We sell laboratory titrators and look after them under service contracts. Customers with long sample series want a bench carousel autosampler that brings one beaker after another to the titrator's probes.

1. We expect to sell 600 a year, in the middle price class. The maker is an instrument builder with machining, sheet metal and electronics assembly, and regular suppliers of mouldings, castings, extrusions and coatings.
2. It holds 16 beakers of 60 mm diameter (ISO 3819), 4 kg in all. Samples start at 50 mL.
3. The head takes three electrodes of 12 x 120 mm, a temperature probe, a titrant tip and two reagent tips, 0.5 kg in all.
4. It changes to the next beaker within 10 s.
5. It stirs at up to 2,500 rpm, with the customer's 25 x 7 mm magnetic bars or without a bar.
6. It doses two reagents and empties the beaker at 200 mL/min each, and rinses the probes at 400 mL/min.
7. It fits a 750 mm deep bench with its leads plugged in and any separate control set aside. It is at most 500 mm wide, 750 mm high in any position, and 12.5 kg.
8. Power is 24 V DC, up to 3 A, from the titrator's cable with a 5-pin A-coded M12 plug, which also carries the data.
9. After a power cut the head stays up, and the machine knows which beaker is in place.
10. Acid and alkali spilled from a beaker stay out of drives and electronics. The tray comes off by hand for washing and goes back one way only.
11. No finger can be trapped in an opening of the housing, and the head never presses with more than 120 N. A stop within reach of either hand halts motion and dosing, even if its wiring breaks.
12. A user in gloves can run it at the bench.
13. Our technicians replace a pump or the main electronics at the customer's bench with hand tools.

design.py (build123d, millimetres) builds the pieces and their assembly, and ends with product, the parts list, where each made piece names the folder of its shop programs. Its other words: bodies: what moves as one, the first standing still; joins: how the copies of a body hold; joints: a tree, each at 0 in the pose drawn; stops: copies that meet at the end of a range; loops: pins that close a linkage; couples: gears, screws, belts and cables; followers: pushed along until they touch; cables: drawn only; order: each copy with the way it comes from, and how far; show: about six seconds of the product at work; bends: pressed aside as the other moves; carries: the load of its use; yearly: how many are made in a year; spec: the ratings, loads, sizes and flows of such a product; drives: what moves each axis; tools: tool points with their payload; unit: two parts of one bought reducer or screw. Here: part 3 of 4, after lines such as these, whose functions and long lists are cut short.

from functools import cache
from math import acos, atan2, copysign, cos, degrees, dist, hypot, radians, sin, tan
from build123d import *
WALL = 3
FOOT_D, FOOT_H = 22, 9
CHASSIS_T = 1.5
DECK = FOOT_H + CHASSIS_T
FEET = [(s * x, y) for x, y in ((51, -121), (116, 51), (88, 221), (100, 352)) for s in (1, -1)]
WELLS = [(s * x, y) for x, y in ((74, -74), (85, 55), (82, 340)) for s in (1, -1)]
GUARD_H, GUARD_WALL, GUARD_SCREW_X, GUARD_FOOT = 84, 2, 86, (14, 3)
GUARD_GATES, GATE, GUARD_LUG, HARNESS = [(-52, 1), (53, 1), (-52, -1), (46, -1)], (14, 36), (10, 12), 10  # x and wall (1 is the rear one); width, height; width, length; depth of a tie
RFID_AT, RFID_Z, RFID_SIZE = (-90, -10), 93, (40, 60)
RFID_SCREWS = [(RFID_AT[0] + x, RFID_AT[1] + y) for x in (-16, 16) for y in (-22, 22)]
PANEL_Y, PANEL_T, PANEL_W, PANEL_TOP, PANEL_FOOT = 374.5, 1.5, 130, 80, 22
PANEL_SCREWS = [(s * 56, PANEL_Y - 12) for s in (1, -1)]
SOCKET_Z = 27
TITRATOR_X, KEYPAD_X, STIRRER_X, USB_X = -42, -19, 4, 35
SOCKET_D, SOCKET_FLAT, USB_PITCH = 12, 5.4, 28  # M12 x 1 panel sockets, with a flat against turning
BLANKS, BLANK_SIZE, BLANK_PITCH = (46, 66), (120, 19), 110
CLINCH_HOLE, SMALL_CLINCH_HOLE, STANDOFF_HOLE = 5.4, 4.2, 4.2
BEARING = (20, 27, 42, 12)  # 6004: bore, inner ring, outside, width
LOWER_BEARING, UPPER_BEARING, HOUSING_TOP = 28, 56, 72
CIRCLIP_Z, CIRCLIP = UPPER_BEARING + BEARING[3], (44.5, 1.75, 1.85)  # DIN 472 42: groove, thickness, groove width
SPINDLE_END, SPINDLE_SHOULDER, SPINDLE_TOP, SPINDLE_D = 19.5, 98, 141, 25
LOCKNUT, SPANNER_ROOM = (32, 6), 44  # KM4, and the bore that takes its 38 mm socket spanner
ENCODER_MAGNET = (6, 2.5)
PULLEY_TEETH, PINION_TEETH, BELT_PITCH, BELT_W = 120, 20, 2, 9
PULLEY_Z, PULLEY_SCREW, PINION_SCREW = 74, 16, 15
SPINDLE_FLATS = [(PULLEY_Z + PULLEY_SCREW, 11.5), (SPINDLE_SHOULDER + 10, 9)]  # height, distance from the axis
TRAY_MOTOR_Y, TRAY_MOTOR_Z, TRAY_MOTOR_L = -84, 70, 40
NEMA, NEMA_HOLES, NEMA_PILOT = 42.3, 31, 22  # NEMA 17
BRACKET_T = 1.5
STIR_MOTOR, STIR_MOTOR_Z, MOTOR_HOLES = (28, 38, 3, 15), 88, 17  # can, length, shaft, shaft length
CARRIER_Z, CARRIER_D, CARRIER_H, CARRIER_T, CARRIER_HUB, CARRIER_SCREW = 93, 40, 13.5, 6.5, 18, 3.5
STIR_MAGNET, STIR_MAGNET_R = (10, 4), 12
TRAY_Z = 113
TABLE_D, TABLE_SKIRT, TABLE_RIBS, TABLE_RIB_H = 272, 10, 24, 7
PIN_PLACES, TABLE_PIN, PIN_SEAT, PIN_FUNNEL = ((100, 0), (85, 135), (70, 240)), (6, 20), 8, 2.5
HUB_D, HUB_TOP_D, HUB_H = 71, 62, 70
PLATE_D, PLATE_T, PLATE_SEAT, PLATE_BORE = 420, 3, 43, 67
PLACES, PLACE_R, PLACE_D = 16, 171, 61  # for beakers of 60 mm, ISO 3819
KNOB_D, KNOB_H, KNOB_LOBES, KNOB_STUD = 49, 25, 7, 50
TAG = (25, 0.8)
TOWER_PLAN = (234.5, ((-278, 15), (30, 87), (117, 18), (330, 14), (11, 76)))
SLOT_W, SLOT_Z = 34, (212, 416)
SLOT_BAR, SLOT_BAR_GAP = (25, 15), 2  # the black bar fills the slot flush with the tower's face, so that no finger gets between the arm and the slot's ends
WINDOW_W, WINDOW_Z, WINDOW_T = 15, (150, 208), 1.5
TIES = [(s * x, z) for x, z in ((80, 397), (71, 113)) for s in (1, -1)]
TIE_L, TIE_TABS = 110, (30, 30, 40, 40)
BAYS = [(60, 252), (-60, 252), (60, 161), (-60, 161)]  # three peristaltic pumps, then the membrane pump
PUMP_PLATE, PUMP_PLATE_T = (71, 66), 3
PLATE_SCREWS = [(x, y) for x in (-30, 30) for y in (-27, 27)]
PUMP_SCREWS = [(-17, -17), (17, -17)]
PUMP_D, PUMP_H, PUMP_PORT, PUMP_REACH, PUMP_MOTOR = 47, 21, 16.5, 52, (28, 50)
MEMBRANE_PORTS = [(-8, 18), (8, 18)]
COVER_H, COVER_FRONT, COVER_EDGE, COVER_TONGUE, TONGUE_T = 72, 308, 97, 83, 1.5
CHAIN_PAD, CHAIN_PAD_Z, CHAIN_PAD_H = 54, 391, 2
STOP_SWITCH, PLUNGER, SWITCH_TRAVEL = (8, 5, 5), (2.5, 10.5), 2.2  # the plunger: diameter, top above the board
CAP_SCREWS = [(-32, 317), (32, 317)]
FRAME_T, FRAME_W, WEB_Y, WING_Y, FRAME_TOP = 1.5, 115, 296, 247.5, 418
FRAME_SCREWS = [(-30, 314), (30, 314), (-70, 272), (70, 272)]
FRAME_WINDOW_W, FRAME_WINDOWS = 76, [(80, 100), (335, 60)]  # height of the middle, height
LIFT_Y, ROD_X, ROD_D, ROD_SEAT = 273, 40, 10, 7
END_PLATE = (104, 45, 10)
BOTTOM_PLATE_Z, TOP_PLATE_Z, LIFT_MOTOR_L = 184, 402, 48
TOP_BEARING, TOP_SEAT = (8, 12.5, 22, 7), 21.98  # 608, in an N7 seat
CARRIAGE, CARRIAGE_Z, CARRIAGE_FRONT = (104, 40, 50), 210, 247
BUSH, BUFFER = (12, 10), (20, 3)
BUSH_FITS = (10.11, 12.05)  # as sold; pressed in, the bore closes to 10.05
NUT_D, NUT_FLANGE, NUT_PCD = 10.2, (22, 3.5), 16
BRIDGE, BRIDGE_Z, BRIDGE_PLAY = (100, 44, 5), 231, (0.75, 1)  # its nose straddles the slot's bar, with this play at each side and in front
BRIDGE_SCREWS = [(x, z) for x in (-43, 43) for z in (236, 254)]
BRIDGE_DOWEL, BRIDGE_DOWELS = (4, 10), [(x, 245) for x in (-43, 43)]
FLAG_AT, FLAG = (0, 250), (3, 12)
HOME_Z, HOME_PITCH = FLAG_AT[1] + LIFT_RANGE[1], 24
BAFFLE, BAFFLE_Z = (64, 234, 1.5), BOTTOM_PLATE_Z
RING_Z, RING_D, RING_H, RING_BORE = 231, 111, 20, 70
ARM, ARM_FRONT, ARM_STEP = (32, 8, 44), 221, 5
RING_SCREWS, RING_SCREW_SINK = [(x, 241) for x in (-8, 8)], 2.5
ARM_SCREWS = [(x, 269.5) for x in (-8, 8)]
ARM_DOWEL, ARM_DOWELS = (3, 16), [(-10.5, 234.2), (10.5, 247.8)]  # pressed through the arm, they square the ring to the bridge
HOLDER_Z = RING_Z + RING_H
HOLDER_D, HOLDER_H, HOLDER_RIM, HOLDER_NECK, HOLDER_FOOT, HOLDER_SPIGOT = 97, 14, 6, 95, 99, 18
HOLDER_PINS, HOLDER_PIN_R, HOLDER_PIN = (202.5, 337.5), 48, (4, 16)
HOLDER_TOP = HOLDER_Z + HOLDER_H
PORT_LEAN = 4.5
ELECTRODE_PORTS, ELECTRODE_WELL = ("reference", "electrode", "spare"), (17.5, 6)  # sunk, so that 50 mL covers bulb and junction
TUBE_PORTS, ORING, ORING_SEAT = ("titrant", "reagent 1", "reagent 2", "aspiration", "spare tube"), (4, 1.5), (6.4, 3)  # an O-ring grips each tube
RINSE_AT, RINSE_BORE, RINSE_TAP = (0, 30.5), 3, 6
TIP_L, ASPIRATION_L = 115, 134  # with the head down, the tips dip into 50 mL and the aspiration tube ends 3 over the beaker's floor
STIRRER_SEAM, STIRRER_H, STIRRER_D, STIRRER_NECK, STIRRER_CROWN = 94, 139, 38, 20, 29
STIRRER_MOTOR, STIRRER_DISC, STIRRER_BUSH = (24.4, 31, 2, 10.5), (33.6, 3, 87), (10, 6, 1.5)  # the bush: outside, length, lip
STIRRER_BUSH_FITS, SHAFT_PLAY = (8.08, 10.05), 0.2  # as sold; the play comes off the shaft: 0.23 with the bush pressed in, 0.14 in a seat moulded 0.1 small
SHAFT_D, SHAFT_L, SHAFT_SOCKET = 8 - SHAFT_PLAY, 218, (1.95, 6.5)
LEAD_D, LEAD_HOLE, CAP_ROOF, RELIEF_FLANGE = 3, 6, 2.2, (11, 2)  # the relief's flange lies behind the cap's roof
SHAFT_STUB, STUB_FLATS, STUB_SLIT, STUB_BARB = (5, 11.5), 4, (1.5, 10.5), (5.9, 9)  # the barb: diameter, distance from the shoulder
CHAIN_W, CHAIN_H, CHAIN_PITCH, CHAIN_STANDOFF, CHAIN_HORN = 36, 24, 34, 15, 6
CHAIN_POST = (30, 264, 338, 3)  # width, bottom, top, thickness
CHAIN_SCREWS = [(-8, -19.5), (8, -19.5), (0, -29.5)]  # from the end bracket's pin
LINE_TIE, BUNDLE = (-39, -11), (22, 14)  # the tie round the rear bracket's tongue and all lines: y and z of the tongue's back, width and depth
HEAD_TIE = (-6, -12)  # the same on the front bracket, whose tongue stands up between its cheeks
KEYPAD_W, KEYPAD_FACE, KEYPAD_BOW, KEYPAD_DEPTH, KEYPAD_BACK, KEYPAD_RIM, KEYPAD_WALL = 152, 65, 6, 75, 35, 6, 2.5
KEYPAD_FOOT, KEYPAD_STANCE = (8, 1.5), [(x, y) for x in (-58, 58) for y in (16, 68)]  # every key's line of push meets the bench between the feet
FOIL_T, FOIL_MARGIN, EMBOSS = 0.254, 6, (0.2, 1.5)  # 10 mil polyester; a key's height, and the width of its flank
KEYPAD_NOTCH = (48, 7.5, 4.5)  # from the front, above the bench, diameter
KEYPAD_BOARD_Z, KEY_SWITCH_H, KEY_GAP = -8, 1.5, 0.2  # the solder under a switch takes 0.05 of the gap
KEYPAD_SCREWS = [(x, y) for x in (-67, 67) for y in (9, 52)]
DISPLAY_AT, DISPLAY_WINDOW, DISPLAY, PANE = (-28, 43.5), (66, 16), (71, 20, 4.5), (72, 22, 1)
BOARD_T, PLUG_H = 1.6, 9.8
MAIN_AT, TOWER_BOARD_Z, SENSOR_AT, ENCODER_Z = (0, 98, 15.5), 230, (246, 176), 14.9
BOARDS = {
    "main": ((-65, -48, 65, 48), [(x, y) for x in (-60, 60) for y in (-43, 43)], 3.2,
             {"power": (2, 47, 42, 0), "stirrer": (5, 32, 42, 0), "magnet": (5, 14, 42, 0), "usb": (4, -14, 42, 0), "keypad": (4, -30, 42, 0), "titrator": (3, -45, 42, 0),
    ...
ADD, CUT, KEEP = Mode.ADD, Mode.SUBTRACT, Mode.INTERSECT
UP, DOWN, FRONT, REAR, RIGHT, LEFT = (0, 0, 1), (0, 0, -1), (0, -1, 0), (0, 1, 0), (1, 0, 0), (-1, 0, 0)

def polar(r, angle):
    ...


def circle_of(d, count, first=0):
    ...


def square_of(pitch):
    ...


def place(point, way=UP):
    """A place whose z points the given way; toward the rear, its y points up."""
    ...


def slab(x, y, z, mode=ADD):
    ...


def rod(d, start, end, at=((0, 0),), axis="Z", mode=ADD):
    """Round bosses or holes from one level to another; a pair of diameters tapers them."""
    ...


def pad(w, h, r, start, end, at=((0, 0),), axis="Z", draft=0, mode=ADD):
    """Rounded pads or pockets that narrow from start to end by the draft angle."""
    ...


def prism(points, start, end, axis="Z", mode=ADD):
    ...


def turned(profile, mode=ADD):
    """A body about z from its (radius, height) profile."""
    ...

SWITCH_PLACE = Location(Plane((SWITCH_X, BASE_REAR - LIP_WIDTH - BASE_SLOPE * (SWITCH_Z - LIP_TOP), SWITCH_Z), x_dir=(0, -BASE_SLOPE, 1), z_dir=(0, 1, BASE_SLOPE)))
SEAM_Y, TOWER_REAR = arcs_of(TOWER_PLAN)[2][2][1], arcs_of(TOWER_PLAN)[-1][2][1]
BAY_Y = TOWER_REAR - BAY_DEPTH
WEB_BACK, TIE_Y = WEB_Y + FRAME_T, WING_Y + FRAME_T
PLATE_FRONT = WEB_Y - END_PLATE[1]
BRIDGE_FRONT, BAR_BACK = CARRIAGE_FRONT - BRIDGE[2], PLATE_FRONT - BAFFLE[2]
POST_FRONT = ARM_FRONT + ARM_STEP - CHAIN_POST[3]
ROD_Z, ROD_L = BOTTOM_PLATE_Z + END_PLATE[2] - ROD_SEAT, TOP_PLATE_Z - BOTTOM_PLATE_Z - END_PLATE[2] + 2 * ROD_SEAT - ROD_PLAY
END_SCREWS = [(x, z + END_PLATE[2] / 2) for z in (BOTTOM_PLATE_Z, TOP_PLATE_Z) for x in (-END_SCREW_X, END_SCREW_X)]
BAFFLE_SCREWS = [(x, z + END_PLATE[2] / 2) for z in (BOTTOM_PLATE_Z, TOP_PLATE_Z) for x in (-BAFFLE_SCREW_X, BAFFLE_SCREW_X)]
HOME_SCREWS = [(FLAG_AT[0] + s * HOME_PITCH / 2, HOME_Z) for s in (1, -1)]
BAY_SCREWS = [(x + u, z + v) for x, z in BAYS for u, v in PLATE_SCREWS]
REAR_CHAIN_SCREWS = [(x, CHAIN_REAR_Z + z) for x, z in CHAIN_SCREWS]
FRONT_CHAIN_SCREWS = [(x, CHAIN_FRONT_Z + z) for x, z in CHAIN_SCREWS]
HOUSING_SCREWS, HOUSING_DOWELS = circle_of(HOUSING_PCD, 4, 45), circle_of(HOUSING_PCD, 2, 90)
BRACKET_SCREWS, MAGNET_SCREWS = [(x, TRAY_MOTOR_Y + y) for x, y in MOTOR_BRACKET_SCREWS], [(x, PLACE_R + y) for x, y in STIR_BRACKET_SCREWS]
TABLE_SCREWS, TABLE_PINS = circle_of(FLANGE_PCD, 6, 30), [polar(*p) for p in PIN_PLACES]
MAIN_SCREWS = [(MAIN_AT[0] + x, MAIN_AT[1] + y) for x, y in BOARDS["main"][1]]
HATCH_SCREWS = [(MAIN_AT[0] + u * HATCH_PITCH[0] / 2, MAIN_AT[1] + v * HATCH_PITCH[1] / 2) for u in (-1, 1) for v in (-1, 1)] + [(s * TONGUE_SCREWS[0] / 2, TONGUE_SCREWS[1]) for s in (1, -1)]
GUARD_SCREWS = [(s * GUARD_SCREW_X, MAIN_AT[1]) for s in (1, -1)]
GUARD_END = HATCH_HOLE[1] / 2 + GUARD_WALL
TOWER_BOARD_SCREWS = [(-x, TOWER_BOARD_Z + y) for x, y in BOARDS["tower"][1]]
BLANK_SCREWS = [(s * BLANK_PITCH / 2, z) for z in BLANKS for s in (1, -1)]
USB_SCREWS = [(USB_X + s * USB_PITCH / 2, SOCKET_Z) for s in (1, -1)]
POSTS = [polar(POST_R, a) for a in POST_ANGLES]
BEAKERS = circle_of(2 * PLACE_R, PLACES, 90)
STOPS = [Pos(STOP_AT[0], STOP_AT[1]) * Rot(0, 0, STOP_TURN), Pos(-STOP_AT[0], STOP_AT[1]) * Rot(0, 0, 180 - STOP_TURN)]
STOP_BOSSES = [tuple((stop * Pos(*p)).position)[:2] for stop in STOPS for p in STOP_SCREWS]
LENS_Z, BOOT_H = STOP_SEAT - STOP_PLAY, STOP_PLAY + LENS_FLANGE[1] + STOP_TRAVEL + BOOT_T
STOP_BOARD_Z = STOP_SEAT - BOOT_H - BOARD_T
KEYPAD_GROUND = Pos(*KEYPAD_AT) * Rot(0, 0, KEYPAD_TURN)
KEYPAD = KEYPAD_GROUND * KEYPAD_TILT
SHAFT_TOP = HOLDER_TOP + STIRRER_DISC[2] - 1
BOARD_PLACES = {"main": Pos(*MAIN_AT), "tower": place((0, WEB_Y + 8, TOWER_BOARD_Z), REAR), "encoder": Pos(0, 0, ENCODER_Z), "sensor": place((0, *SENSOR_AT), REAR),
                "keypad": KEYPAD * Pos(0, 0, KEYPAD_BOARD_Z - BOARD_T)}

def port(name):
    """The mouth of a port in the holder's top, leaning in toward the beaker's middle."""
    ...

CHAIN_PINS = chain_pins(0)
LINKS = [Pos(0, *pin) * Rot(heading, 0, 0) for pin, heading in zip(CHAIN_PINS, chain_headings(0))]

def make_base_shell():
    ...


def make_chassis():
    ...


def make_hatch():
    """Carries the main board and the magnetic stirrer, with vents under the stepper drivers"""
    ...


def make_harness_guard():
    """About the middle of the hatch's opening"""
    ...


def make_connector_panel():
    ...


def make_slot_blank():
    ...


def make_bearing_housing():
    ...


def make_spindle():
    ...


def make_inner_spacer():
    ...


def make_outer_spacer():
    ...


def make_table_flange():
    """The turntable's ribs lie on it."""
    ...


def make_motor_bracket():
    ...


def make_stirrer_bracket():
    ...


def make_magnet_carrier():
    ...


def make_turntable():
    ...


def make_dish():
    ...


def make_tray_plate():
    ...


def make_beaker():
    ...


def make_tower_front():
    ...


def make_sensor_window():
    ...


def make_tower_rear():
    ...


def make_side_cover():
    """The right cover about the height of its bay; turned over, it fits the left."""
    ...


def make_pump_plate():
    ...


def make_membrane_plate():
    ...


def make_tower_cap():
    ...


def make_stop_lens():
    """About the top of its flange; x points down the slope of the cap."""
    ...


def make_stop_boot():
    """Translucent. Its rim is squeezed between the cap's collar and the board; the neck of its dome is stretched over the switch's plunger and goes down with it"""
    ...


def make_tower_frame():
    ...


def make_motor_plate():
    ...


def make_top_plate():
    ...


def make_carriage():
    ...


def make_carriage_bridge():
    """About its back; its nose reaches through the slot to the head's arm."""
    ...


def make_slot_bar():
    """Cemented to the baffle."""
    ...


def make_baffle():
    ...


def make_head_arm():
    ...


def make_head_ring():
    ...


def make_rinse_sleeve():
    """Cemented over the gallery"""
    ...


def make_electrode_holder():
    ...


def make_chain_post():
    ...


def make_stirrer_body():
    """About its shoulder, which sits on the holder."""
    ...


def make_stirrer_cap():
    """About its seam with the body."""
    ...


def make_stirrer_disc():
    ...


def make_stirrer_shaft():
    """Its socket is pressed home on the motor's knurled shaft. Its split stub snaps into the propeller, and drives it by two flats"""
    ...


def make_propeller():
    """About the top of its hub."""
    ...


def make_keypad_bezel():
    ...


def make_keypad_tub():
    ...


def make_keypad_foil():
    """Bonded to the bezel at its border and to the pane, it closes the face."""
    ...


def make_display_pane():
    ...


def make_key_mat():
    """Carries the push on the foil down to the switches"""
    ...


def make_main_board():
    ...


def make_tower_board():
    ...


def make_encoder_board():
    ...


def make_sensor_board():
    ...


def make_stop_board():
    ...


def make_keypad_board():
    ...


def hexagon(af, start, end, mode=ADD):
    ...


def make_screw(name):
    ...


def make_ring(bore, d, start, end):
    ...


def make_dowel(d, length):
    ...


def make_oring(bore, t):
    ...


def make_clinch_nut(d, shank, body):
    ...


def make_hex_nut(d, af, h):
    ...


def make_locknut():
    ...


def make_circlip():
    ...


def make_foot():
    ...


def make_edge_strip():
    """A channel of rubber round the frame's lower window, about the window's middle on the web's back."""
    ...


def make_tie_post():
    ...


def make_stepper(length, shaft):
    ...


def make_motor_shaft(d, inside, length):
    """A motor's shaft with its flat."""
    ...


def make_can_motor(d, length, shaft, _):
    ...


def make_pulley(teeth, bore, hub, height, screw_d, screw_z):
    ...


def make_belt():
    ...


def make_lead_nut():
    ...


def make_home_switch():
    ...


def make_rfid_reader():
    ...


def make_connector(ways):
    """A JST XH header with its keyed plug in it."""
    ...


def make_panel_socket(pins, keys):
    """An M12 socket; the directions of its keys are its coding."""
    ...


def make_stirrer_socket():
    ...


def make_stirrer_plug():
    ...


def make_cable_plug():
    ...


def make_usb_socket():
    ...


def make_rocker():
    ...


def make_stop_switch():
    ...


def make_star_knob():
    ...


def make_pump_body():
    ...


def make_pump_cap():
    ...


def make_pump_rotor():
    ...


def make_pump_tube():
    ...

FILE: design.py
def make_membrane_pump():
    with BuildPart() as pump:
        slab((-19, 19), (-14, 24), (-PUMP_PLATE_T - 22, -PUMP_PLATE_T))
        rod(PUMP_MOTOR[0], -PUMP_MOTOR[1], -PUMP_PLATE_T - 22)
        rod(8, -PUMP_PLATE_T, 6, MEMBRANE_PORTS)
        rod((4.8, 4), 6, 14, MEMBRANE_PORTS)  # for hose of 4 mm bore
        rod(2.5, -10, 14, MEMBRANE_PORTS, mode=CUT)
    return pump.part


def make_turned_part(*profile, bore=0):
    with BuildPart() as part:
        turned([(bore / 2, profile[0][1]), *profile, (bore / 2, profile[-1][1])])
    return part.part


def make_dip_tube(bore, *end):
    """A 4 mm tube under a fitting, whose socket takes a 4 mm hose."""
    with BuildPart() as tube:
        turned([(bore / 2, end[0][1]), *end, (2, 0), (3.8, 0), (3.8, 12), (2.8, 13), (2.8, 20), (2, 20), (2, 12), (bore / 2, 12)])
    return tube.part


def make_hose_barb():
    """M5, for hose of 4 mm bore."""
    with BuildPart() as barb:
        turned([(0, -4), (2.5, -4), (2.5, 0), (2, 0), (2, 8), (2.4, 8), (1.9, 12), (0, 12)])
        hexagon(8, 0, 4)
        rod(2.5, -4, 12, mode=CUT)
    return barb.part


def make_bulkhead_nut():
    with BuildPart() as nut:
        rod(14, 0, 1)
        hexagon(11, 1, 5)
        rod(8, 0, 5, mode=CUT)
    return nut.part


def make_strain_relief():
    """Drawn through the cap from inside until its groove snaps over the roof; its bore is 0.3 under the lead."""
    bore, neck, (flange, t) = (LEAD_D - 0.3) / 2, LEAD_HOLE / 2, RELIEF_FLANGE
    with BuildPart() as relief:
        turned([(bore, -CAP_ROOF - t), (flange / 2, -CAP_ROOF - t), (flange / 2, -CAP_ROOF), (neck, -CAP_ROOF), (neck, 0), (neck + 0.8, 0), (neck - 0.2, 14), (bore, 14)])
    return relief.part


def make_lead_tie():
    """Pulled tight on the stirrer's lead, about the face that bears on the relief."""
    with BuildPart() as tie:
        rod(LEAD_D + 2, -2.5, 0)
        slab((1, 5.5), (-2.3, 2.3), (-4, 0))
        rod(LEAD_D - 0.3, -4, 0, mode=CUT)
    return tie.part


def make_probe_handle():
    with BuildPart() as handle:
        turned([(0, 0), (5, 0), (5, 30), (8.5, 36), (8.5, 64, 1.5), (5.5, 64), (5.5, 72, 1), (3, 72), (2, 86), (0, 86)])
        rod(3, 38, 62, circle_of(18.5, 8), mode=CUT)
    return handle.part


def chain_cheeks(holes, pins):
    """Side plates of the cable chain: the outer ones with holes, the inner ones with pins, each as (y of the pin, y of the root)."""
    w, r = CHAIN_W / 2, CHAIN_H / 2
    for s in (1, -1):
        for spec, x in ((holes, (w - 2.4, w)), (pins, (w - 5, w - 2.6))):
            if spec:
                rod(CHAIN_H, s * x[0], s * x[1], [(spec[0], 0)], "X")
                slab((s * x[0], s * x[1]), spec, (-r, r))
        if pins:
            rod(7, s * (w - 2.6), s * (w - 0.3), [(pins[0], 0)], "X")
            rod(3, s * (w - 2.6), s * w, [(pins[0], 0)], "X", CUT)
    if holes:
        rod(7.2, -w, w, [(holes[0], 0)], "X", CUT)


def make_chain_link():
    """y runs from its holes to its pins; z points into the bend."""
    w, r, clear = CHAIN_W / 2, CHAIN_H / 2, CHAIN_H / 2 + 0.3
    with BuildPart() as horns:  # they close the side round the neighbours' cheeks
        for s in (1, -1):
            for pin, span, x in ((0, (CHAIN_HORN, clear), (w - 5, w - 2.6)), (CHAIN_PITCH, (CHAIN_PITCH - clear, CHAIN_PITCH - CHAIN_HORN), (w - 2.4, w))):
                slab((s * x[0], s * x[1]), span, (-r, r))
                rod(2 * clear - 0.2, s * x[0], s * x[1], [(pin, 0)], "X", CUT)
    with BuildPart() as link:
        chain_cheeks((0, clear), (CHAIN_PITCH, CHAIN_PITCH - clear))
        add(horns.part)
        slab((-w, w), (clear, CHAIN_PITCH - clear), (-r, r))
        slab((5 - w, w - 5), (clear - 2, CHAIN_PITCH - clear + 2), (-r, r))
        slab((5 - w, w - 5), (clear - 2, CHAIN_PITCH - clear + 2), (2 - r, r - 2), CUT)
        for s in (1, -1):
            slab((s * (w - 5), s * (w - 5.3)), (clear - 2, clear), (-r, r), CUT)
        pad(12, 4, 0, -r, 0.5 - r, [(0, CHAIN_PITCH / 2)], mode=CUT)
    return link.part


def make_chain_bracket(male):
    """About its pin; y is up, and it is screwed down at z = -CHAIN_STANDOFF."""
    w, r, low = CHAIN_W / 2, CHAIN_H / 2, CHAIN_SCREWS[2][1] - 5
    with BuildPart() as bracket:
        chain_cheeks(*((None, (0, -r - 0.3)) if male else ((0, -r - 0.3), None)))
        for s in (1, -1):
            prism([(-r - 0.3, r), (-r - 0.3, -CHAIN_STANDOFF), (low, -CHAIN_STANDOFF), (low, 0)], s * (w - 5), s * w, "X")
        slab((-w, w), (low, -r - 2), (-CHAIN_STANDOFF, 3 - CHAIN_STANDOFF))
        rod(3.4, -CHAIN_STANDOFF, 3 - CHAIN_STANDOFF, CHAIN_SCREWS, mode=CUT)
        if male:
            (y, z), half = LINE_TIE, BUNDLE[0] / 2
            prism([(low + 1.5, 3 - CHAIN_STANDOFF), (low + 1.5, z + 2), (y - 4.5, z + 2), (y - 4.5, z), (low, z), (low, 3 - CHAIN_STANDOFF)], -half, half, "X")
        else:
            (y, z), half = HEAD_TIE, BUNDLE[0] / 2
            slab((-half, half), (-r - 4, y + 4), (z, z + 2))
            slab((-half - 1.5, half + 1.5), (y + 2, y + 4), (z, z + 2))
    return bracket.part


@cache
def make_tie(w, depth):
    """A cable tie closed round a tongue and the leads on it, about the middle of the tongue's back, where its head lies; the leads run along y."""
    with BuildPart() as tie:
        for t, mode in ((1.1, ADD), (0, CUT)):
            half = [(w / 2 + t, -t) + (t,) * (t > 0), (w / 2 + t, depth + t, 3 + t)]
            prism(half + [(-p[0], *p[1:]) for p in half[::-1]], -1.8, 1.8, "Y", mode)
        slab((-3, 3), (-3, 3), (-5, -1.1))
    return tie.part


def make_line_tie():
    """In the rear bracket's coordinates."""
    (y, z), (w, depth) = LINE_TIE, BUNDLE
    with BuildPart() as tie:
        for t, mode in ((1.1, ADD), (0, CUT)):
            half = [(w / 2 + t, z - t) + (t,) * (t > 0), (w / 2 + t, z + depth + t, 3 + t)]
            prism(half + [(-p[0], *p[1:]) for p in half[::-1]], y - 1.8, y + 1.8, "Y", mode)
        slab((w / 2 + 1.1, w / 2 + 5), (y - 3, y + 3), (z + 2, z + 8))
    return tie.part


def make_display():
    with BuildPart() as display:
        pad(*DISPLAY[:2], 0, 0, DISPLAY[2])
        pad(DISPLAY_WINDOW[0] + 0.4, DISPLAY_WINDOW[1] + 0.4, 1, DISPLAY[2], DISPLAY[2] + 1.5)
    return display.part


# ================================================================ places
HEAD, LIFT, HOLDER = Pos(0, PLACE_R), Pos(0, LIFT_Y), Pos(0, PLACE_R, HOLDER_TOP)
FLIP = Rot(0, 180, 0)
PUMPS = [place((x, BAY_Y + PUMP_PLATE_T, z), REAR) for x, z in BAYS]
PANEL_SOCKETS = [place((x, PANEL_Y, SOCKET_Z), REAR) for x in (TITRATOR_X, KEYPAD_X, STIRRER_X)]
STOP_BOARDS = [stop * Pos(0, 0, STOP_BOARD_Z) for stop in STOPS]
KEYPAD_FEET = [KEYPAD_GROUND * Pos(x, y, KEYPAD_FOOT[1]) for x, y in KEYPAD_STANCE]
STIRRER_MOTOR_PLACE = HOLDER * Pos(0, 0, sum(STIRRER_DISC[1:])) * Rot(180, 0, 0)
REAR_BRACKET, FRONT_BRACKET = place((0, *CHAIN_PINS[0]), REAR), place((0, *CHAIN_PINS[-1]), FRONT)
GUARD_TIES = [Pos(x, MAIN_AT[1] + side * (GUARD_END + GUARD_LUG[1] / 2), DECK + GATE[1] + GUARD_WALL) * FLIP for x, side in GUARD_GATES]
LEAD_ENDS = [Pos(x, TOWER_REAR + 75, 6) * Rot(-90, 0, 0) for x in (-52, -36, -20, -4)]  # plugs that lie on the bench for the titrator
FASTENERS = {
    "Foot screw": "ISO7045 M4x8", "Shell screw": "ISO7045 M4x8", "Bracket screw": "ISO4762 M4x6", "Panel screw": "ISO7380 M4x6", "Housing screw": "ISO7380 M4x10", "Frame screw": "ISO7380 M4x6",
    "Board screw": "ISO7380 M3x6", "Blank screw": "ISO7045 M3x5", "Motor screw": "ISO7380 M3x6", "Lift motor screw": "ISO4762 M3x10", "Nut screw": "ISO7380 M3x10", "Table screw": "ISO7045 M4x8",
    "End plate screw": "ISO4762 M4x10", "Baffle screw": "ISO7380 M3x8", "Bridge screw": "ISO7380 M4x12", "Arm screw": "ISO7380 M4x10", "Ring screw": "ISO7380 M4x16", "Rear screw": "ISO7045 M4x10",
    "Bay screw": "ISO10642 M3x10", "Pump screw": "ISO7045 M3x6", "Chain screw": "ISO7045 M3x8", "Cap screw": "TAPPING 3.5x9.5", "Plate screw": "TAPPING 2.9x9.5", "Boss screw": "TAPPING 2.9x9.5",
    "Reader screw": "TAPPING 2.2x6.5", "Keypad screw": "TAPPING 2.2x9.5", "Set screw M4": "ISO4026 M4x8", "Pinion set screw": "ISO4026 M3x5",
    "Carrier set screw": "ISO4026 M3x8", "Hatch screw": "ISO7380 M4x6", "Encoder screw": "ISO7380 M3x6", "Post screw": "ISO7045 M3x6", "Guard screw": "ISO7380 M4x8"}


def on_level(points, z, way=UP, at=Pos()):
    return [at * place((x, y, z), way) for x, y in points]


def on_wall(points, y, way):
    return [place((x, y, z), way) for x, z in points]


def many(piece, places):
    return [p * piece for p in places]


def screws(name, places):
    return many(make_screw(FASTENERS[name]), places)


def seated(name, shoulder):
    """A probe in its port, down on a shoulder of that diameter."""
    sunk = ELECTRODE_WELL[1] / cos(radians(PORT_LEAN)) if name in ELECTRODE_PORTS else 0
    return HOLDER * port(name) * Pos(0, 0, shoulder / 2 * tan(radians(PORT_LEAN)) - sunk)


def connector_places():
    """Every connector as (ways, board copy, name): its place. The keypad's hangs under its board."""
    boards = [(f"{name.capitalize()} board-1", name, at) for name, at in BOARD_PLACES.items()] + [(f"Stop board-{k + 1}", "stop", at) for k, at in enumerate(STOP_BOARDS)]
    return {(ways, copy, name): at * (Pos(x, y, 0) * FLIP if kind == "keypad" else Pos(x, y, BOARD_T) * Rot(0, 0, turn))
            for copy, kind, at in boards for name, (ways, x, y, turn) in BOARDS[kind][3].items()}


CONNECTORS = connector_places()


def connectors(ways):
    return many(make_connector(ways), [at for key, at in CONNECTORS.items() if key[0] == ways])


if __name__ == "__main__":
    glass = make_turned_part((2, -120), (5.5, -116), (4.5, -108), (6, -104), (6, -8))
    tip = make_dip_tube(1.5, (1.2, -TIP_L), (2, 10 - TIP_L))
    lens, cover, pump_screws = make_stop_lens(), make_side_cover(), [p for at in PUMPS[:3] for p in on_level(PUMP_SCREWS, -PUMP_PLATE_T, DOWN, at)]
    assembly = Compound(children=[
        Pos(0, 0, FOOT_H) * make_chassis(),  # Chassis-1
        *many(make_clinch_nut(4, CLINCH_HOLE, 7.9), on_level(FEET + HATCH_SCREWS, DECK) + on_level(WELLS + BRACKET_SCREWS + PANEL_SCREWS + GUARD_SCREWS, FOOT_H, DOWN)
              + on_level(FRAME_SCREWS, DECK + FRAME_T) + on_level(MAGNET_SCREWS, FOOT_H - CHASSIS_T, DOWN)),  # Clinch nut
        *many(make_clinch_nut(3, SMALL_CLINCH_HOLE, 6.3), on_wall(BLANK_SCREWS, PANEL_Y - PANEL_T, FRONT) + on_wall(HOME_SCREWS, WEB_Y, FRONT)),  # Small clinch nut
        Pos(*MAIN_AT[:2], FOOT_H - CHASSIS_T) * make_hatch(),  # Hatch-1
        *screws("Hatch screw", on_level(HATCH_SCREWS, FOOT_H - CHASSIS_T, DOWN)),  # Hatch screw
        *many(make_ring(3, STANDOFF_HOLE, 0, 8), on_level(MAIN_SCREWS, FOOT_H - CHASSIS_T) + on_wall(TOWER_BOARD_SCREWS, WEB_Y, REAR)),  # Standoff
        *many(make_ring(3, STANDOFF_HOLE, 0, 6), on_level(BOARDS["encoder"][1], ENCODER_Z + BOARD_T, DOWN)),  # Short standoff
        *screws("Encoder screw", on_level(BOARDS["encoder"][1], FOOT_H, DOWN)),  # Encoder screw
        *many(make_foot(), on_level(FEET, FOOT_H)),  # Foot
        *screws("Foot screw", on_level(FEET, FOOT_H - 4, DOWN)),  # Foot screw
        Pos(*MAIN_AT[:2], DECK) * make_harness_guard(),  # Harness guard-1
        *screws("Guard screw", on_level(GUARD_SCREWS, DECK + GUARD_FOOT[1])),  # Guard screw
        *many(make_tie(GUARD_LUG[0], HARNESS), GUARD_TIES),  # Harness tie
        make_base_shell(),  # Base shell-1
        *screws("Shell screw", on_level(WELLS, DECK + WALL)),  # Shell screw
        SWITCH_PLACE * make_rocker(),  # Power switch-1
        Pos(*RFID_AT, RFID_Z) * make_rfid_reader(),  # RFID reader-1
        *screws("Reader screw", on_level(RFID_SCREWS, RFID_Z - BOARD_T, DOWN)),  # Reader screw
        Pos(0, PANEL_Y, DECK) * make_connector_panel(),  # Connector panel-1
        *screws("Panel screw", on_level(PANEL_SCREWS, DECK + PANEL_T)),  # Panel screw
        *many(make_slot_blank(), on_wall([(0, z) for z in BLANKS], PANEL_Y, REAR)),  # Slot blank
        *screws("Blank screw", on_wall(BLANK_SCREWS, PANEL_Y + PANEL_T, REAR) + on_wall(USB_SCREWS, PANEL_Y, REAR)),  # Blank screw
        PANEL_SOCKETS[0] * make_panel_socket(5, [90]),  # Titrator socket-1
        PANEL_SOCKETS[1] * make_panel_socket(4, [0, 90]),  # Accessory socket-1
        PANEL_SOCKETS[2] * make_stirrer_socket(),  # Stirrer socket-1
        *many(make_hex_nut(SOCKET_D, 16, 3), [at * Pos(0, 0, -PANEL_T - 3) for at in PANEL_SOCKETS]),  # Socket nut
        PANEL_SOCKETS[1] * Pos(0, 0, 3) * make_cable_plug(),  # Cable plug-1
        PANEL_SOCKETS[2] * Pos(0, 0, 2) * make_stirrer_plug(),  # Stirrer plug-1
        place((USB_X, PANEL_Y - PANEL_T, SOCKET_Z), REAR) * make_usb_socket(),  # USB socket-1
        # boards
        BOARD_PLACES["main"] * make_main_board(),  # Main board-1
        BOARD_PLACES["encoder"] * make_encoder_board(),  # Encoder board-1
        BOARD_PLACES["tower"] * make_tower_board(),  # Tower board-1
        BOARD_PLACES["sensor"] * make_sensor_board(),  # Sensor board-1
        BOARD_PLACES["keypad"] * make_keypad_board(),  # Keypad board-1
        *many(make_stop_board(), STOP_BOARDS),  # Stop board
        *screws("Board screw", [p for name in ("main", "tower") for p in on_level(BOARDS[name][1], BOARD_T, UP, BOARD_PLACES[name])] + on_wall(HOME_SCREWS, WEB_BACK + 3, REAR)),  # Board screw
        *screws("Boss screw", on_level(BOARDS["sensor"][1], BOARD_T, UP, BOARD_PLACES["sensor"]) + on_level(STOP_BOSSES, STOP_BOARD_Z, DOWN)),  # Boss screw
        *connectors(2),  # Connector 2
        *connectors(3),  # Connector 3
        *connectors(4),  # Connector 4
        *connectors(5),  # Connector 5
        *connectors(6),  # Connector 6
        *connectors(8),  # Connector 8
        # tray drive
        Pos(0, 0, DECK) * make_bearing_housing(),  # Bearing housing-1
        *screws("Housing screw", on_level(HOUSING_SCREWS, FOOT_H, DOWN)),  # Housing screw
        *many(make_dowel(4, 10), on_level(HOUSING_DOWELS, FOOT_H - 1.5)),  # Housing dowel
        *many(make_ring(BEARING[1] + 0.1, BEARING[2], 0, BEARING[3]), [Pos(0, 0, z) for z in (LOWER_BEARING, UPPER_BEARING)]),  # Tray bearing outer
        *many(make_ring(*BEARING[:2], 0, BEARING[3]), [Pos(0, 0, z) for z in (LOWER_BEARING, UPPER_BEARING)]),  # Tray bearing inner
        Pos(0, 0, LOWER_BEARING + BEARING[3]) * make_inner_spacer(),  # Inner spacer-1
        Pos(0, 0, LOWER_BEARING + BEARING[3]) * make_outer_spacer(),  # Outer spacer-1
        Pos(0, 0, CIRCLIP_Z) * make_circlip(),  # Circlip-1
        Pos(0, 0, SPINDLE_END) * make_spindle(),  # Spindle-1
        Pos(0, 0, LOWER_BEARING - LOCKNUT[1]) * make_locknut(),  # Locknut-1
        Pos(0, 0, SPINDLE_END) * make_ring(0, ENCODER_MAGNET[0], 0, ENCODER_MAGNET[1]),  # Encoder magnet-1
        Pos(0, 0, PULLEY_Z) * make_pulley(PULLEY_TEETH, SPINDLE_D, 40, 20, 4, PULLEY_SCREW),  # Tray pulley-1
        Pos(0, 0, SPINDLE_SHOULDER) * make_table_flange(),  # Table flange-1
        *screws("Set screw M4", [place((x + 8, 0, z), RIGHT) for z, x in SPINDLE_FLATS]),  # Set screw M4
        Pos(0, TRAY_MOTOR_Y, DECK) * make_motor_bracket(),  # Motor bracket-1
        Pos(0, TRAY_MOTOR_Y, TRAY_MOTOR_Z) * Rot(0, 0, 90) * make_stepper(TRAY_MOTOR_L, 5),  # Tray motor-1
        Pos(0, TRAY_MOTOR_Y, TRAY_MOTOR_Z) * make_motor_shaft(5, TRAY_MOTOR_L, 24),  # Tray motor shaft-1
        Pos(0, TRAY_MOTOR_Y, PULLEY_Z) * make_pulley(PINION_TEETH, 5, 16, 18, 3, PINION_SCREW),  # Motor pulley-1
        *screws("Pinion set screw", [place((7, TRAY_MOTOR_Y, PULLEY_Z + PINION_SCREW), RIGHT)]),  # Pinion set screw
        Pos(0, 0, PULLEY_Z + 1.5) * make_belt(),  # Belt-1
        *screws("Bracket screw", on_level(BRACKET_SCREWS, DECK + BRACKET_T) + on_level(MAGNET_SCREWS, FOOT_H + BRACKET_T)),  # Bracket screw
        *screws("Motor screw", on_level(square_of(NEMA_HOLES), TRAY_MOTOR_Z + BRACKET_T, UP, Pos(0, TRAY_MOTOR_Y)) + on_level(circle_of(MOTOR_HOLES, 2), STIR_MOTOR_Z + BRACKET_T, UP, HEAD)
                + on_level(circle_of(MOTOR_HOLES, 2), STIRRER_DISC[1], UP, STIRRER_MOTOR_PLACE)),  # Motor screw
        # magnetic stirrer: it turns a 25 x 7 bar that the user drops into the beaker, when the overhead stirrer is lifted out
        HEAD * Pos(0, 0, FOOT_H) * make_stirrer_bracket(),  # Stirrer bracket-1
        HEAD * Pos(0, 0, STIR_MOTOR_Z) * make_can_motor(*STIR_MOTOR),  # Magnet motor-1
        HEAD * Pos(0, 0, STIR_MOTOR_Z) * make_motor_shaft(STIR_MOTOR[2], STIR_MOTOR[1], STIR_MOTOR[3]),  # Magnet motor shaft-1
        HEAD * Pos(0, 0, CARRIER_Z) * make_magnet_carrier(),  # Magnet carrier-1
        *many(make_ring(0, STIR_MAGNET[0], 0, STIR_MAGNET[1]), on_level(circle_of(2 * STIR_MAGNET_R, 2), CARRIER_Z + CARRIER_H - STIR_MAGNET[1], UP, HEAD)),  # Stirrer magnet
        *screws("Carrier set screw", [HEAD * place((CARRIER_HUB / 2, 0, CARRIER_Z + CARRIER_SCREW), RIGHT)]),  # Carrier set screw
        # tray
        Pos(0, 0, TRAY_Z) * make_turntable(),  # Turntable-1
        *screws("Table screw", on_level(TABLE_SCREWS, TRAY_Z - TABLE_RIB_H)),  # Table screw
        *many(make_turned_part((TABLE_PIN[0] / 2 - 0.5, 0), (TABLE_PIN[0] / 2, 0.5), (TABLE_PIN[0] / 2, TABLE_PIN[1] - 3), (1, TABLE_PIN[1])), on_level(TABLE_PINS, TRAY_Z - PIN_SEAT)),  # Tray pin
        Pos(0, 0, TRAY_Z) * make_dish(),  # Dish-1
        Pos(*RFID_AT, TRAY_Z + 0.2) * make_ring(0, TAG[0], 0, TAG[1]),  # RFID tag-1
        Pos(0, 0, TRAY_Z + PLATE_SEAT) * make_tray_plate(),  # Tray plate-1
        *screws("Plate screw", on_level(POSTS, TRAY_Z + PLATE_SEAT + PLATE_T)),  # Plate screw
        Pos(0, 0, TRAY_Z + HUB_H) * make_star_knob(),  # Hand screw-1
        *many(make_beaker(), on_level(BEAKERS, TRAY_Z + WALL)),  # Beaker
        # lift
        make_tower_frame(),  # Tower frame-1
        place((0, WEB_BACK, FRAME_WINDOWS[0][0]), REAR) * make_edge_strip(),  # Edge strip-1
        *screws("Frame screw", on_level(FRAME_SCREWS, FOOT_H, DOWN)),  # Frame screw
        LIFT * Pos(0, 0, BOTTOM_PLATE_Z) * make_motor_plate(),  # Motor plate-1
        LIFT * Pos(0, 0, TOP_PLATE_Z) * make_top_plate(),  # Top plate-1
        *screws("End plate screw", on_wall(END_SCREWS, WEB_BACK, REAR)),  # End plate screw
        LIFT * Pos(0, 0, BOTTOM_PLATE_Z) * make_stepper(LIFT_MOTOR_L, 8),  # Lift motor-1
        LIFT * Pos(0, 0, BOTTOM_PLATE_Z) * make_dowel(8, TOP_PLATE_Z - BOTTOM_PLATE_Z + LIFT_MOTOR_L + 6).moved(Pos(0, 0, 3 - LIFT_MOTOR_L)),  # Lead screw-1
        *screws("Lift motor screw", on_level(square_of(NEMA_HOLES), BOTTOM_PLATE_Z + END_PLATE[2] - 4, UP, LIFT)),  # Lift motor screw
        LIFT * Pos(0, 0, TOP_PLATE_Z) * make_ring(TOP_BEARING[1] + 0.1, TOP_BEARING[2], 0, TOP_BEARING[3]),  # Screw bearing outer-1
        LIFT * Pos(0, 0, TOP_PLATE_Z) * make_ring(*TOP_BEARING[:2], 0, TOP_BEARING[3]),  # Screw bearing inner-1
        *many(make_dowel(ROD_D, ROD_L), on_level(circle_of(2 * ROD_X, 2), ROD_Z, UP, LIFT)),  # Guide rod
        *many(make_ring(0.97 * ROD_D, BUFFER[0], 0, BUFFER[1]), [p for z in (BOTTOM_PLATE_Z + END_PLATE[2], TOP_PLATE_Z - BUFFER[1]) for p in on_level(circle_of(2 * ROD_X, 2), z, UP, LIFT)]),  # Buffer
        LIFT * Pos(0, 0, CARRIAGE_Z) * make_carriage(),  # Carriage-1
        *many(make_ring(*BUSH_FITS, 0, BUSH[1]), [p for z in (0, CARRIAGE[2] - BUSH[1]) for p in on_level(circle_of(2 * ROD_X, 2), CARRIAGE_Z + z, UP, LIFT)]),  # Guide bush
        LIFT * Pos(0, 0, CARRIAGE_Z + NUT_FLANGE[1]) * make_lead_nut(),  # Lead nut-1
        *screws("Nut screw", on_level(circle_of(NUT_PCD, 2, 90), CARRIAGE_Z, DOWN, LIFT)),  # Nut screw
        *many(make_dowel(*FLAG), on_wall([FLAG_AT], CARRIAGE_FRONT + CARRIAGE[1] - FLAG[1] / 2, REAR)),  # Home flag
        place((FLAG_AT[0], WEB_BACK, HOME_Z), REAR) * make_home_switch(),  # Home switch-1
        place((0, PLATE_FRONT, BAFFLE_Z), FRONT) * make_baffle(),  # Baffle-1

        Pos(0, BAR_BACK, SLOT_Z[0] + SLOT_BAR_GAP) * make_slot_bar(),  # Slot bar-1
        *screws("Baffle screw", on_wall(BAFFLE_SCREWS, BAR_BACK, FRONT)),  # Baffle screw
        place((0, CARRIAGE_FRONT, BRIDGE_Z), FRONT) * make_carriage_bridge(),  # Carriage bridge-1
        *many(make_dowel(*BRIDGE_DOWEL), on_wall(BRIDGE_DOWELS, BRIDGE_FRONT, REAR)),  # Bridge dowel
        *screws("Bridge screw", on_wall(BRIDGE_SCREWS, BRIDGE_FRONT, FRONT)),  # Bridge screw
        # tower
        make_tower_front(),  # Tower front-1
        place((0, TOWER_PLAN[0] + WINDOW_T, sum(WINDOW_Z) / 2), FRONT) * make_sensor_window(),  # Sensor window-1
        *many(make_ring(4, 5, -8, 0), on_wall(TIES, WING_Y, REAR)),  # Insert M4
        *many(make_tie_post(), on_wall(TIES, TIE_Y, REAR)),  # Tie post
        make_tower_rear(),  # Tower rear-1
        *many(make_ring(3, 4, -6, 0), [p for x, z in BAYS for u, v in PLATE_SCREWS for p in on_wall([(x + u, z + v)], BAY_Y - TONGUE_T * (u * x > 0), REAR)]
              + on_wall(REAR_CHAIN_SCREWS, TOWER_REAR + CHAIN_PAD_H, REAR)),  # Insert M3
        *screws("Rear screw", on_wall(TIES, TIE_Y + TIE_L + WALL, REAR)),  # Rear screw
        make_tower_cap(),  # Tower cap-1
        *screws("Cap screw", on_level(CAP_SCREWS, FRAME_TOP - FRAME_T, DOWN)),  # Cap screw
        *many(lens, [stop * Pos(0, 0, LENS_Z) for stop in STOPS]),  # Stop lens
        *many(make_stop_switch(), [at * Pos(0, 0, BOARD_T) for at in STOP_BOARDS]),  # Stop switch
        *many(make_ring(0, PLUNGER[0], STOP_SWITCH[2] - 1.5, PLUNGER[1]), [at * Pos(0, 0, BOARD_T) for at in STOP_BOARDS]),  # Stop plunger
        *many(make_stop_boot(), [at * Pos(0, 0, BOARD_T) for at in STOP_BOARDS]),  # Stop boot
        # pumps
        *many(cover, [Pos(0, 0, z) * Rot(0, 0 if x > 0 else 180, 0) for x, z in BAYS]),  # Side cover
        *many(make_pump_plate(), PUMPS[:3]),  # Pump plate
        PUMPS[3] * make_membrane_plate(),  # Membrane plate-1
        *screws("Bay screw", on_wall(BAY_SCREWS, BAY_Y + PUMP_PLATE_T, REAR)),  # Bay screw
        *many(make_pump_body(), PUMPS[:3]),  # Pump body
        *many(make_pump_cap(), PUMPS[:3]),  # Pump cap
        *many(make_pump_rotor(), PUMPS[:3]),  # Pump rotor
        *many(make_pump_tube(), PUMPS[:3]),  # Pump tube
        *screws("Pump screw", pump_screws),  # Pump screw
        PUMPS[3] * make_membrane_pump(),  # Membrane pump-1
        PUMPS[3] * Pos(*MEMBRANE_PORTS[1]) * make_bulkhead_nut(),  # Inlet nut-1
        PUMPS[3] * Pos(*MEMBRANE_PORTS[0]) * make_bulkhead_nut(),  # Outlet nut-1
        # head
        Pos(0, ARM_FRONT, RING_Z) * make_head_arm(),  # Head arm-1
        *many(make_dowel(*ARM_DOWEL), on_wall(ARM_DOWELS, ARM_FRONT + (ARM[1] - ARM_DOWEL[1]) / 2, REAR)),  # Arm dowel
        HEAD * Pos(0, 0, RING_Z) * make_head_ring(),  # Head ring-1
        *screws("Ring screw", on_wall(RING_SCREWS, ARM_FRONT + ARM[1] - RING_SCREW_SINK, REAR)),  # Ring screw
        *many(make_dowel(*HOLDER_PIN), on_level([polar(HOLDER_PIN_R, a) for a in HOLDER_PINS], HOLDER_Z - HOLDER_PIN[1] / 2, UP, HEAD)),  # Holder pin
        place((0, ARM_FRONT + ARM_STEP, CHAIN_POST[1]), FRONT) * make_chain_post(),  # Chain post-1
        *screws("Arm screw", on_wall(ARM_SCREWS, POST_FRONT, FRONT)),  # Arm screw
        HOLDER * make_electrode_holder(),  # Electrode holder-1
        HEAD * Pos(0, 0, HOLDER_Z - HOLDER_SPIGOT) * make_rinse_sleeve(),  # Rinse sleeve-1
        HOLDER * Pos(*RINSE_AT) * make_hose_barb(),  # Rinse barb-1
        *many(make_oring(*ORING), [HOLDER * port(name) * Pos(0, 0, ORING[1] / 2 - ORING_SEAT[1]) for name in TUBE_PORTS]),  # Port O-ring
        seated("electrode", 16) * glass,  # Electrode glass-1
        seated("electrode", 16) * make_turned_part((6, -8), (6, 0), (8, 0), (8, 54), (6.5, 56), (3.5, 56), (2.5, 68)),  # Electrode cap-1
        seated("reference", 16) * glass,  # Reference glass-1
        seated("reference", 16) * make_turned_part((6, -8), (6, 0), (8, 0), (8, 30), (6.5, 32), (3, 32), (2.2, 40)),  # Reference cap-1
        seated("temperature", 10) * make_probe_handle(),  # Probe handle-1
        seated("temperature", 10) * make_turned_part((0.8, -118), (1.5, -116), (1.5, -34), (3, -32), (3, 0)),  # Probe stem-1
        *many(tip, [seated(name, 7.6) for name in TUBE_PORTS[:3]]),  # Dosing tip
        seated("aspiration", 7.6) * make_dip_tube(3, (2, -ASPIRATION_L)),  # Aspiration tube-1
        # overhead stirrer
        HOLDER * make_stirrer_body(),  # Stirrer body-1
        HOLDER * Pos(0, 0, STIRRER_SEAM) * make_stirrer_cap(),  # Stirrer cap-1
        HOLDER * Pos(0, 0, STIRRER_H) * make_strain_relief(),  # Strain relief-1
        HOLDER * Pos(0, 0, STIRRER_H - CAP_ROOF - RELIEF_FLANGE[1]) * make_lead_tie(),  # Lead tie-1
        HOLDER * Pos(0, 0, STIRRER_DISC[2]) * make_stirrer_disc(),  # Stirrer disc-1
        STIRRER_MOTOR_PLACE * make_can_motor(*STIRRER_MOTOR),  # Stirrer motor-1
        STIRRER_MOTOR_PLACE * make_ring(0, STIRRER_MOTOR[2], 2.1 - STIRRER_MOTOR[1], STIRRER_MOTOR[3]),  # Stirrer motor shaft-1
        HEAD * Pos(0, 0, SHAFT_TOP) * make_stirrer_shaft(),  # Stirrer shaft-1
        HEAD * Pos(0, 0, HOLDER_Z - HOLDER_SPIGOT + STIRRER_BUSH[2]) * make_ring(*STIRRER_BUSH_FITS, 0, STIRRER_BUSH[1]),  # Stirrer bush-1
        HEAD * Pos(0, 0, SHAFT_TOP - SHAFT_L + SHAFT_STUB[1]) * make_propeller(),  # Propeller-1
        # cable chain
        REAR_BRACKET * make_chain_bracket(True),  # Rear bracket-1
        REAR_BRACKET * make_line_tie(),  # Line tie-1
        FRONT_BRACKET * make_chain_bracket(False),  # Front bracket-1
        FRONT_BRACKET * Pos(0, *HEAD_TIE) * make_tie(*BUNDLE),  # Head tie-1
        *many(make_chain_link(), LINKS),  # Chain link
        *screws("Chain screw", on_wall(REAR_CHAIN_SCREWS, TOWER_REAR + CHAIN_PAD_H + 3, REAR)),  # Chain screw
        *screws("Post screw", on_wall(FRONT_CHAIN_SCREWS, POST_FRONT - 3, FRONT)),  # Post screw
        *many(make_turned_part((3, 0), (6, 12), (6, 34), (4, 34), (4, 42)), LEAD_ENDS[:3]),  # Probe plug
        LEAD_ENDS[3] * make_turned_part((6, 0), (6, 14), (3.2, 14), (3.2, 22), bore=1.5),  # Titrant fitting-1
        # keypad
        KEYPAD * make_keypad_bezel(),  # Keypad bezel-1
        KEYPAD * make_keypad_tub(),  # Keypad tub-1
        KEYPAD * Pos(0, 0, -FOIL_T) * make_keypad_foil(),  # Keypad foil-1
        KEYPAD * Pos(*DISPLAY_AT, -FOIL_T - PANE[2]) * make_display_pane(),  # Display pane-1
        KEYPAD * make_key_mat(),  # Key mat-1
        KEYPAD * Pos(*DISPLAY_AT, KEYPAD_BOARD_Z) * make_display(),  # Display-1
        *screws("Keypad screw", on_level(KEYPAD_SCREWS, KEYPAD_BOARD_Z - BOARD_T - 3, DOWN, KEYPAD)),  # Keypad screw
        KEYPAD_GROUND * place((4 - KEYPAD_W / 2, *KEYPAD_NOTCH[:2]), RIGHT) * make_ring(4, 6.6, 0, 2.5),  # Cable tie-1
        KEYPAD_GROUND * place((KEYPAD_W / 2 - 0.6, *KEYPAD_NOTCH[:2]), RIGHT) * make_turned_part((2, -4), (2.35, -3), (2.35, 0), (3, 0), (2.8, 0.6)),  # Blanking plug-1
        *many(make_ring(0, KEYPAD_FOOT[0], -KEYPAD_FOOT[1], 0), KEYPAD_FEET),  # Keypad foot
    ])


# ================================================================ product
WHITE, BLACK, STEEL, ZINC, ALU = "#f3f3f1 plastic", "#1c1c1e plastic", "stainless steel", "zinc steel", "aluminium"
KEYPAD_OUT = tuple((KEYPAD * Pos(0, 0, 1)).position - KEYPAD.position)
KEYPAD_IN = tuple(-v for v in KEYPAD_OUT)


def each(name, last, first=1):
    return [f"{name}-{k}" for k in range(first, last + 1)]


def thread(d, start, end, male=False, pitch=None):
    return {"male": male, "d": d, "pitch": pitch or {3: 0.5, 4: 0.7, 5: 0.8, 8: 1.25}[d], "from": list(start), "to": list(end)}


def threads_down(d, points, top, depth):
    return [thread(d, (*p, top), (*p, top - depth)) for p in points]


def bought(name, grams, finish, material=None, **more):
    return {"bought": name, "grams": grams, "finish": finish, **({"material": material} if material else {}), **more}


MADE = {
    "ABS": {name: WHITE for name in ("Base shell", "Turntable", "Dish", "Tower front", "Tower rear", "Tower cap", "Side cover", "Pump plate", "Membrane plate", "Stirrer body", "Stirrer cap",
                                     "Stirrer disc", "Keypad bezel", "Keypad tub", "Harness guard")} | {"Baffle": BLACK, "Slot bar": BLACK},
    "steel DC01": {"Chassis": ZINC, "Hatch": ZINC, "Motor bracket": ZINC, "Stirrer bracket": ZINC, "Tower frame": ZINC, "Connector panel": ZINC, "Slot blank": ZINC, "Chain post": "black paint"},
    "aluminium 6061-T6": {"Bearing housing": ALU, "Inner spacer": ALU, "Outer spacer": ALU, "Table flange": ALU, "Motor plate": ALU, "Top plate": ALU, "Carriage": ALU, "Carriage bridge": "#f3f3f1 paint", "Head arm": "#f3f3f1 paint"},
    "stainless steel 303": {"Spindle": STEEL},
    "PVC": {"Magnet carrier": WHITE, "Head ring": WHITE, "Electrode holder": WHITE, "Rinse sleeve": WHITE},
    "acrylic": {"Tray plate": "#2450c0 plastic", "Sensor window": BLACK},  # the window's black passes infrared
    "PP": {"Beaker": "clear", "Propeller": WHITE, "Stirrer shaft": WHITE},
    "PC": {"Stop lens": "#dfe8e0 plastic", "Display pane": "clear"},
    "PET": {"Keypad foil": "#d8dde0 plastic"},
    "silicone": {"Key mat": "#c3cde0 plastic", "Stop boot": "#e8ece8 plastic"},
    "FR4": {f"{name.capitalize()} board": "green plastic" for name in BOARDS}}
TRAY_STEPPER, LIFT_STEPPER = "stepper motor NEMA 17 x 40, 24 V 1.2 A 0.4 N m", "stepper motor NEMA 17 x 48 with Tr8x4 lead screw and nut, 24 V 1.2 A 0.45 N m"
MAGNET_MOTOR, STIRRER_DRIVE = "DC motor 28 x 38 with Hall tacho, 24 V 4 W 10 mN m", "DC motor 24 x 31 with knurled shaft and Hall tacho, 24 V 2 W 5 mN m"
PUMP, CHAIN = "peristaltic pump with gear motor, 24 V 7 W, 200 mL/min", "cable chain 26 x 20 with opening crossbars, pitch 34"
BREAK_SWITCH = f"sealed push switch 8 x 5, IP67, normally closed, 12 V 100 mA, opens at 2 N and 0.5 of its {SWITCH_TRAVEL} mm travel"
PH, REFERENCE, PROBE = "pH electrode 12 x 120 with lead", "reference electrode 12 x 120 with lead", "temperature probe with lead"
SOCKET_THREADS = [thread(SOCKET_D, (0, 0, 0), (0, 0, -12), True, 1), thread(SOCKET_D, (0, 0, 2), (0, 0, 10), True, 1)]
PIECES = {name: {"folder": name.lower().replace(" ", "_"), "material": material, "finish": finish} for material, names in MADE.items() for name, finish in names.items()}
PIECES |= {name: {"bought": standard} for name, standard in FASTENERS.items()}
# The screws that splashes reach are stainless. The set screws, the locknut, and the screws of the motors and the lead nut go in with thread locker.
PIECES |= {name: {"bought": FASTENERS[name], "material": "stainless steel 304", "finish": STEEL} for name in ("Plate screw", "Table screw", "Arm screw", "Ring screw", "Chain screw", "Post screw")}
PIECES |= {
    "Bay screw": {"bought": FASTENERS["Bay screw"], "finish": "blackened steel"}, "Rear screw": {"bought": FASTENERS["Rear screw"], "finish": "blackened steel"},
    "Clinch nut": {"bought": "CLINCH M4"}, "Small clinch nut": {"bought": "CLINCH M3"}, "Standoff": {"bought": "STANDOFF M3x8"},
    "Short standoff": {"bought": "STANDOFF M3x6"},  # the broaching kind, for circuit boards
    "Insert M4": {"bought": "INSERT M4x8"}, "Insert M3": {"bought": "INSERT M3x6"},
    "Housing dowel": {"bought": "ISO2338 4x10"}, "Bridge dowel": {"bought": "ISO2338 4x10"}, "Arm dowel": {"bought": "ISO2338 3x16"}, "Home flag": {"bought": "ISO2338 3x12"},
    "Port O-ring": {"bought": "ORING 4x1.5", "material": "rubber FKM"},
    "Tray pin": bought("locating pin 6 x 20 with coned nose and knurled foot", 4, STEEL, "stainless steel 303"), "Holder pin": bought("half-length knurled pin 4 x 16", 1.6, STEEL, "stainless steel 303"),
    "Tray bearing outer": {"bought": "BEARING 6004"}, "Tray bearing inner": {"bought": "BEARING 6004"}, "Screw bearing outer": {"bought": "BEARING 608"}, "Screw bearing inner": {"bought": "BEARING 608"},
    "Encoder magnet": {"bought": "MAGNET 6x2.5"},  # magnetised across its diameter
    "Stirrer magnet": {"bought": "MAGNET 10x4"},  # one north up, one south up
    "Power switch": {"bought": "SWITCH rocker"}, "Keypad foot": {"bought": "FOOT 8x1.5"},
    "Edge strip": bought("rubber edge strip for 1.5 sheet", 4, "black rubber", "rubber"), "Cable tie": bought("cable tie 2.5, closed on the keypad's lead as its relief", 0.1, WHITE, "PA6"),
    "Line tie": bought("cable tie 3.6, closed round the chain's lines as their relief", 0.4, BLACK, "PA6"), "Blanking plug": bought("blanking plug for a 4.5 hole", 0.1, "black rubber", "rubber"),
    "Head tie": bought("cable tie 3.6, closed round the head's lines as their relief", 0.4, BLACK, "PA6"), "Harness tie": bought("cable tie 3.6, closed round the base's leads", 0.3, WHITE, "PA6"),
    "Foot": bought("screw-on rubber foot 22 x 9 with steel washer", 4, "black rubber", "rubber"),
    "Tie post": bought("hexagon spacer M4 x 110, male-female", 12, ALU, "aluminium 6061-T6", threads=[thread(4, (0, 0, 0), (0, 0, -8), True), thread(4, (0, 0, TIE_L), (0, 0, TIE_L - 10))]),
    "Circlip": bought("circlip DIN 472 42 x 1.75", 5, "blackened steel", "spring steel", flexible=True),
    "Locknut": bought("bearing locknut KM4, M20 x 1", 19, ZINC, threads=[thread(20, (0, 0, 0), (0, 0, LOCKNUT[1]), pitch=1)]),
    "RFID reader": bought("RFID reader module 13.56 MHz, 3.3 V 0.1 W", 10, "#2050a0 plastic"), "RFID tag": bought("sealed RFID disc tag 25 mm", 1, WHITE),
    "Titrator socket": bought("panel socket M12, A-coded, 5 pins, 60 V 4 A", 10, "chrome", threads=SOCKET_THREADS[:1]),
    "Accessory socket": bought("panel socket M12, D-coded, 4 pins, 60 V 4 A", 10, "chrome", threads=SOCKET_THREADS),
    "Stirrer socket": bought("panel socket mini-DIN, 4 pins, 30 V 1 A", 7, "chrome", threads=SOCKET_THREADS[:1]), "Stirrer plug": bought("cable plug mini-DIN, 4 pins", 6, BLACK),
    "Socket nut": bought("panel nut M12 x 1", 2, "chrome", threads=[thread(SOCKET_D, (0, 0, 0), (0, 0, 3), pitch=1)]),
    "Cable plug": bought("cable plug M12, D-coded, 4 pins", 14, BLACK, threads=[thread(SOCKET_D, (0, 0, 0), (0, 0, 7.5), pitch=1)]),
    "USB socket": bought("USB A panel socket", 9, BLACK, threads=threads_down(3, circle_of(USB_PITCH, 2), 0, 6)),
    **{f"Connector {n}": bought(f"JST XH header and plug, {n} ways, 3 A", 0.3 * n, "#efe9d8 plastic") for n in (2, 3, 4, 5, 6, 8)},
    "Tray motor": bought(TRAY_STEPPER, 270, "#303236 paint", threads=threads_down(3, square_of(NEMA_HOLES), 0, 5.5)), "Tray motor shaft": bought(TRAY_STEPPER, 9, STEEL),
    "Tray pulley": bought("timing pulley GT2, 120 teeth, bore 25", 150, ALU, "aluminium 6061-T6", threads=[thread(4, (20, 0, PULLEY_SCREW), (SPINDLE_D / 2, 0, PULLEY_SCREW))]),
    "Motor pulley": bought("timing pulley GT2, 20 teeth, bore 5", 6, ALU, "aluminium 6061-T6", threads=[thread(3, (8, 0, PINION_SCREW), (2.5, 0, PINION_SCREW))]),
    "Belt": bought("timing belt GT2 320 x 9", 4, "black rubber", "rubber"),
    "Magnet motor": bought(MAGNET_MOTOR, 70, ZINC, threads=threads_down(3, circle_of(MOTOR_HOLES, 2), 0, 5.5)), "Magnet motor shaft": bought(MAGNET_MOTOR, 3, STEEL),
    "Stirrer motor": bought(STIRRER_DRIVE, 50, ZINC, threads=threads_down(3, circle_of(MOTOR_HOLES, 2), 0, 5.5)), "Stirrer motor shaft": bought(STIRRER_DRIVE, 1, STEEL),
    "Hand screw": bought(f"star knob {KNOB_D} with stainless stud M8 x {KNOB_STUD}", 48, BLACK, "PA6", threads=[thread(8, (0, 0, 0), (0, 0, -KNOB_STUD), True)]),
    "Lift motor": bought(LIFT_STEPPER, 330, "#303236 paint", threads=threads_down(3, square_of(NEMA_HOLES), 0, 5.5)), "Lead screw": bought(LIFT_STEPPER, 100, STEEL),
    "Lead nut": bought(LIFT_STEPPER, 3, BLACK, "acetal (POM)"),
    "Guide rod": bought(f"hardened and ground stainless shaft 10 h6 x {ROD_L}", 135, STEEL, "stainless steel 420"),
    "Guide bush": bought("dry-running sleeve bearing 10 x 12 x 10, acetal with PTFE", 0.5, "#d8c860 plastic", "acetal (POM)"),
    "Stirrer bush": bought("polymer sleeve bearing 8 x 10 x 6", 0.3, "#d8c860 plastic", "PTFE"),
    "Buffer": bought("rubber buffer ring 10 x 20 x 3", 0.9, "black rubber", "rubber"), "Home switch": bought("slotted optical switch 3.3 V", 3, BLACK),
    "Stop switch": bought(BREAK_SWITCH, 0.4, BLACK), "Stop plunger": bought(BREAK_SWITCH, 0.1, BLACK),
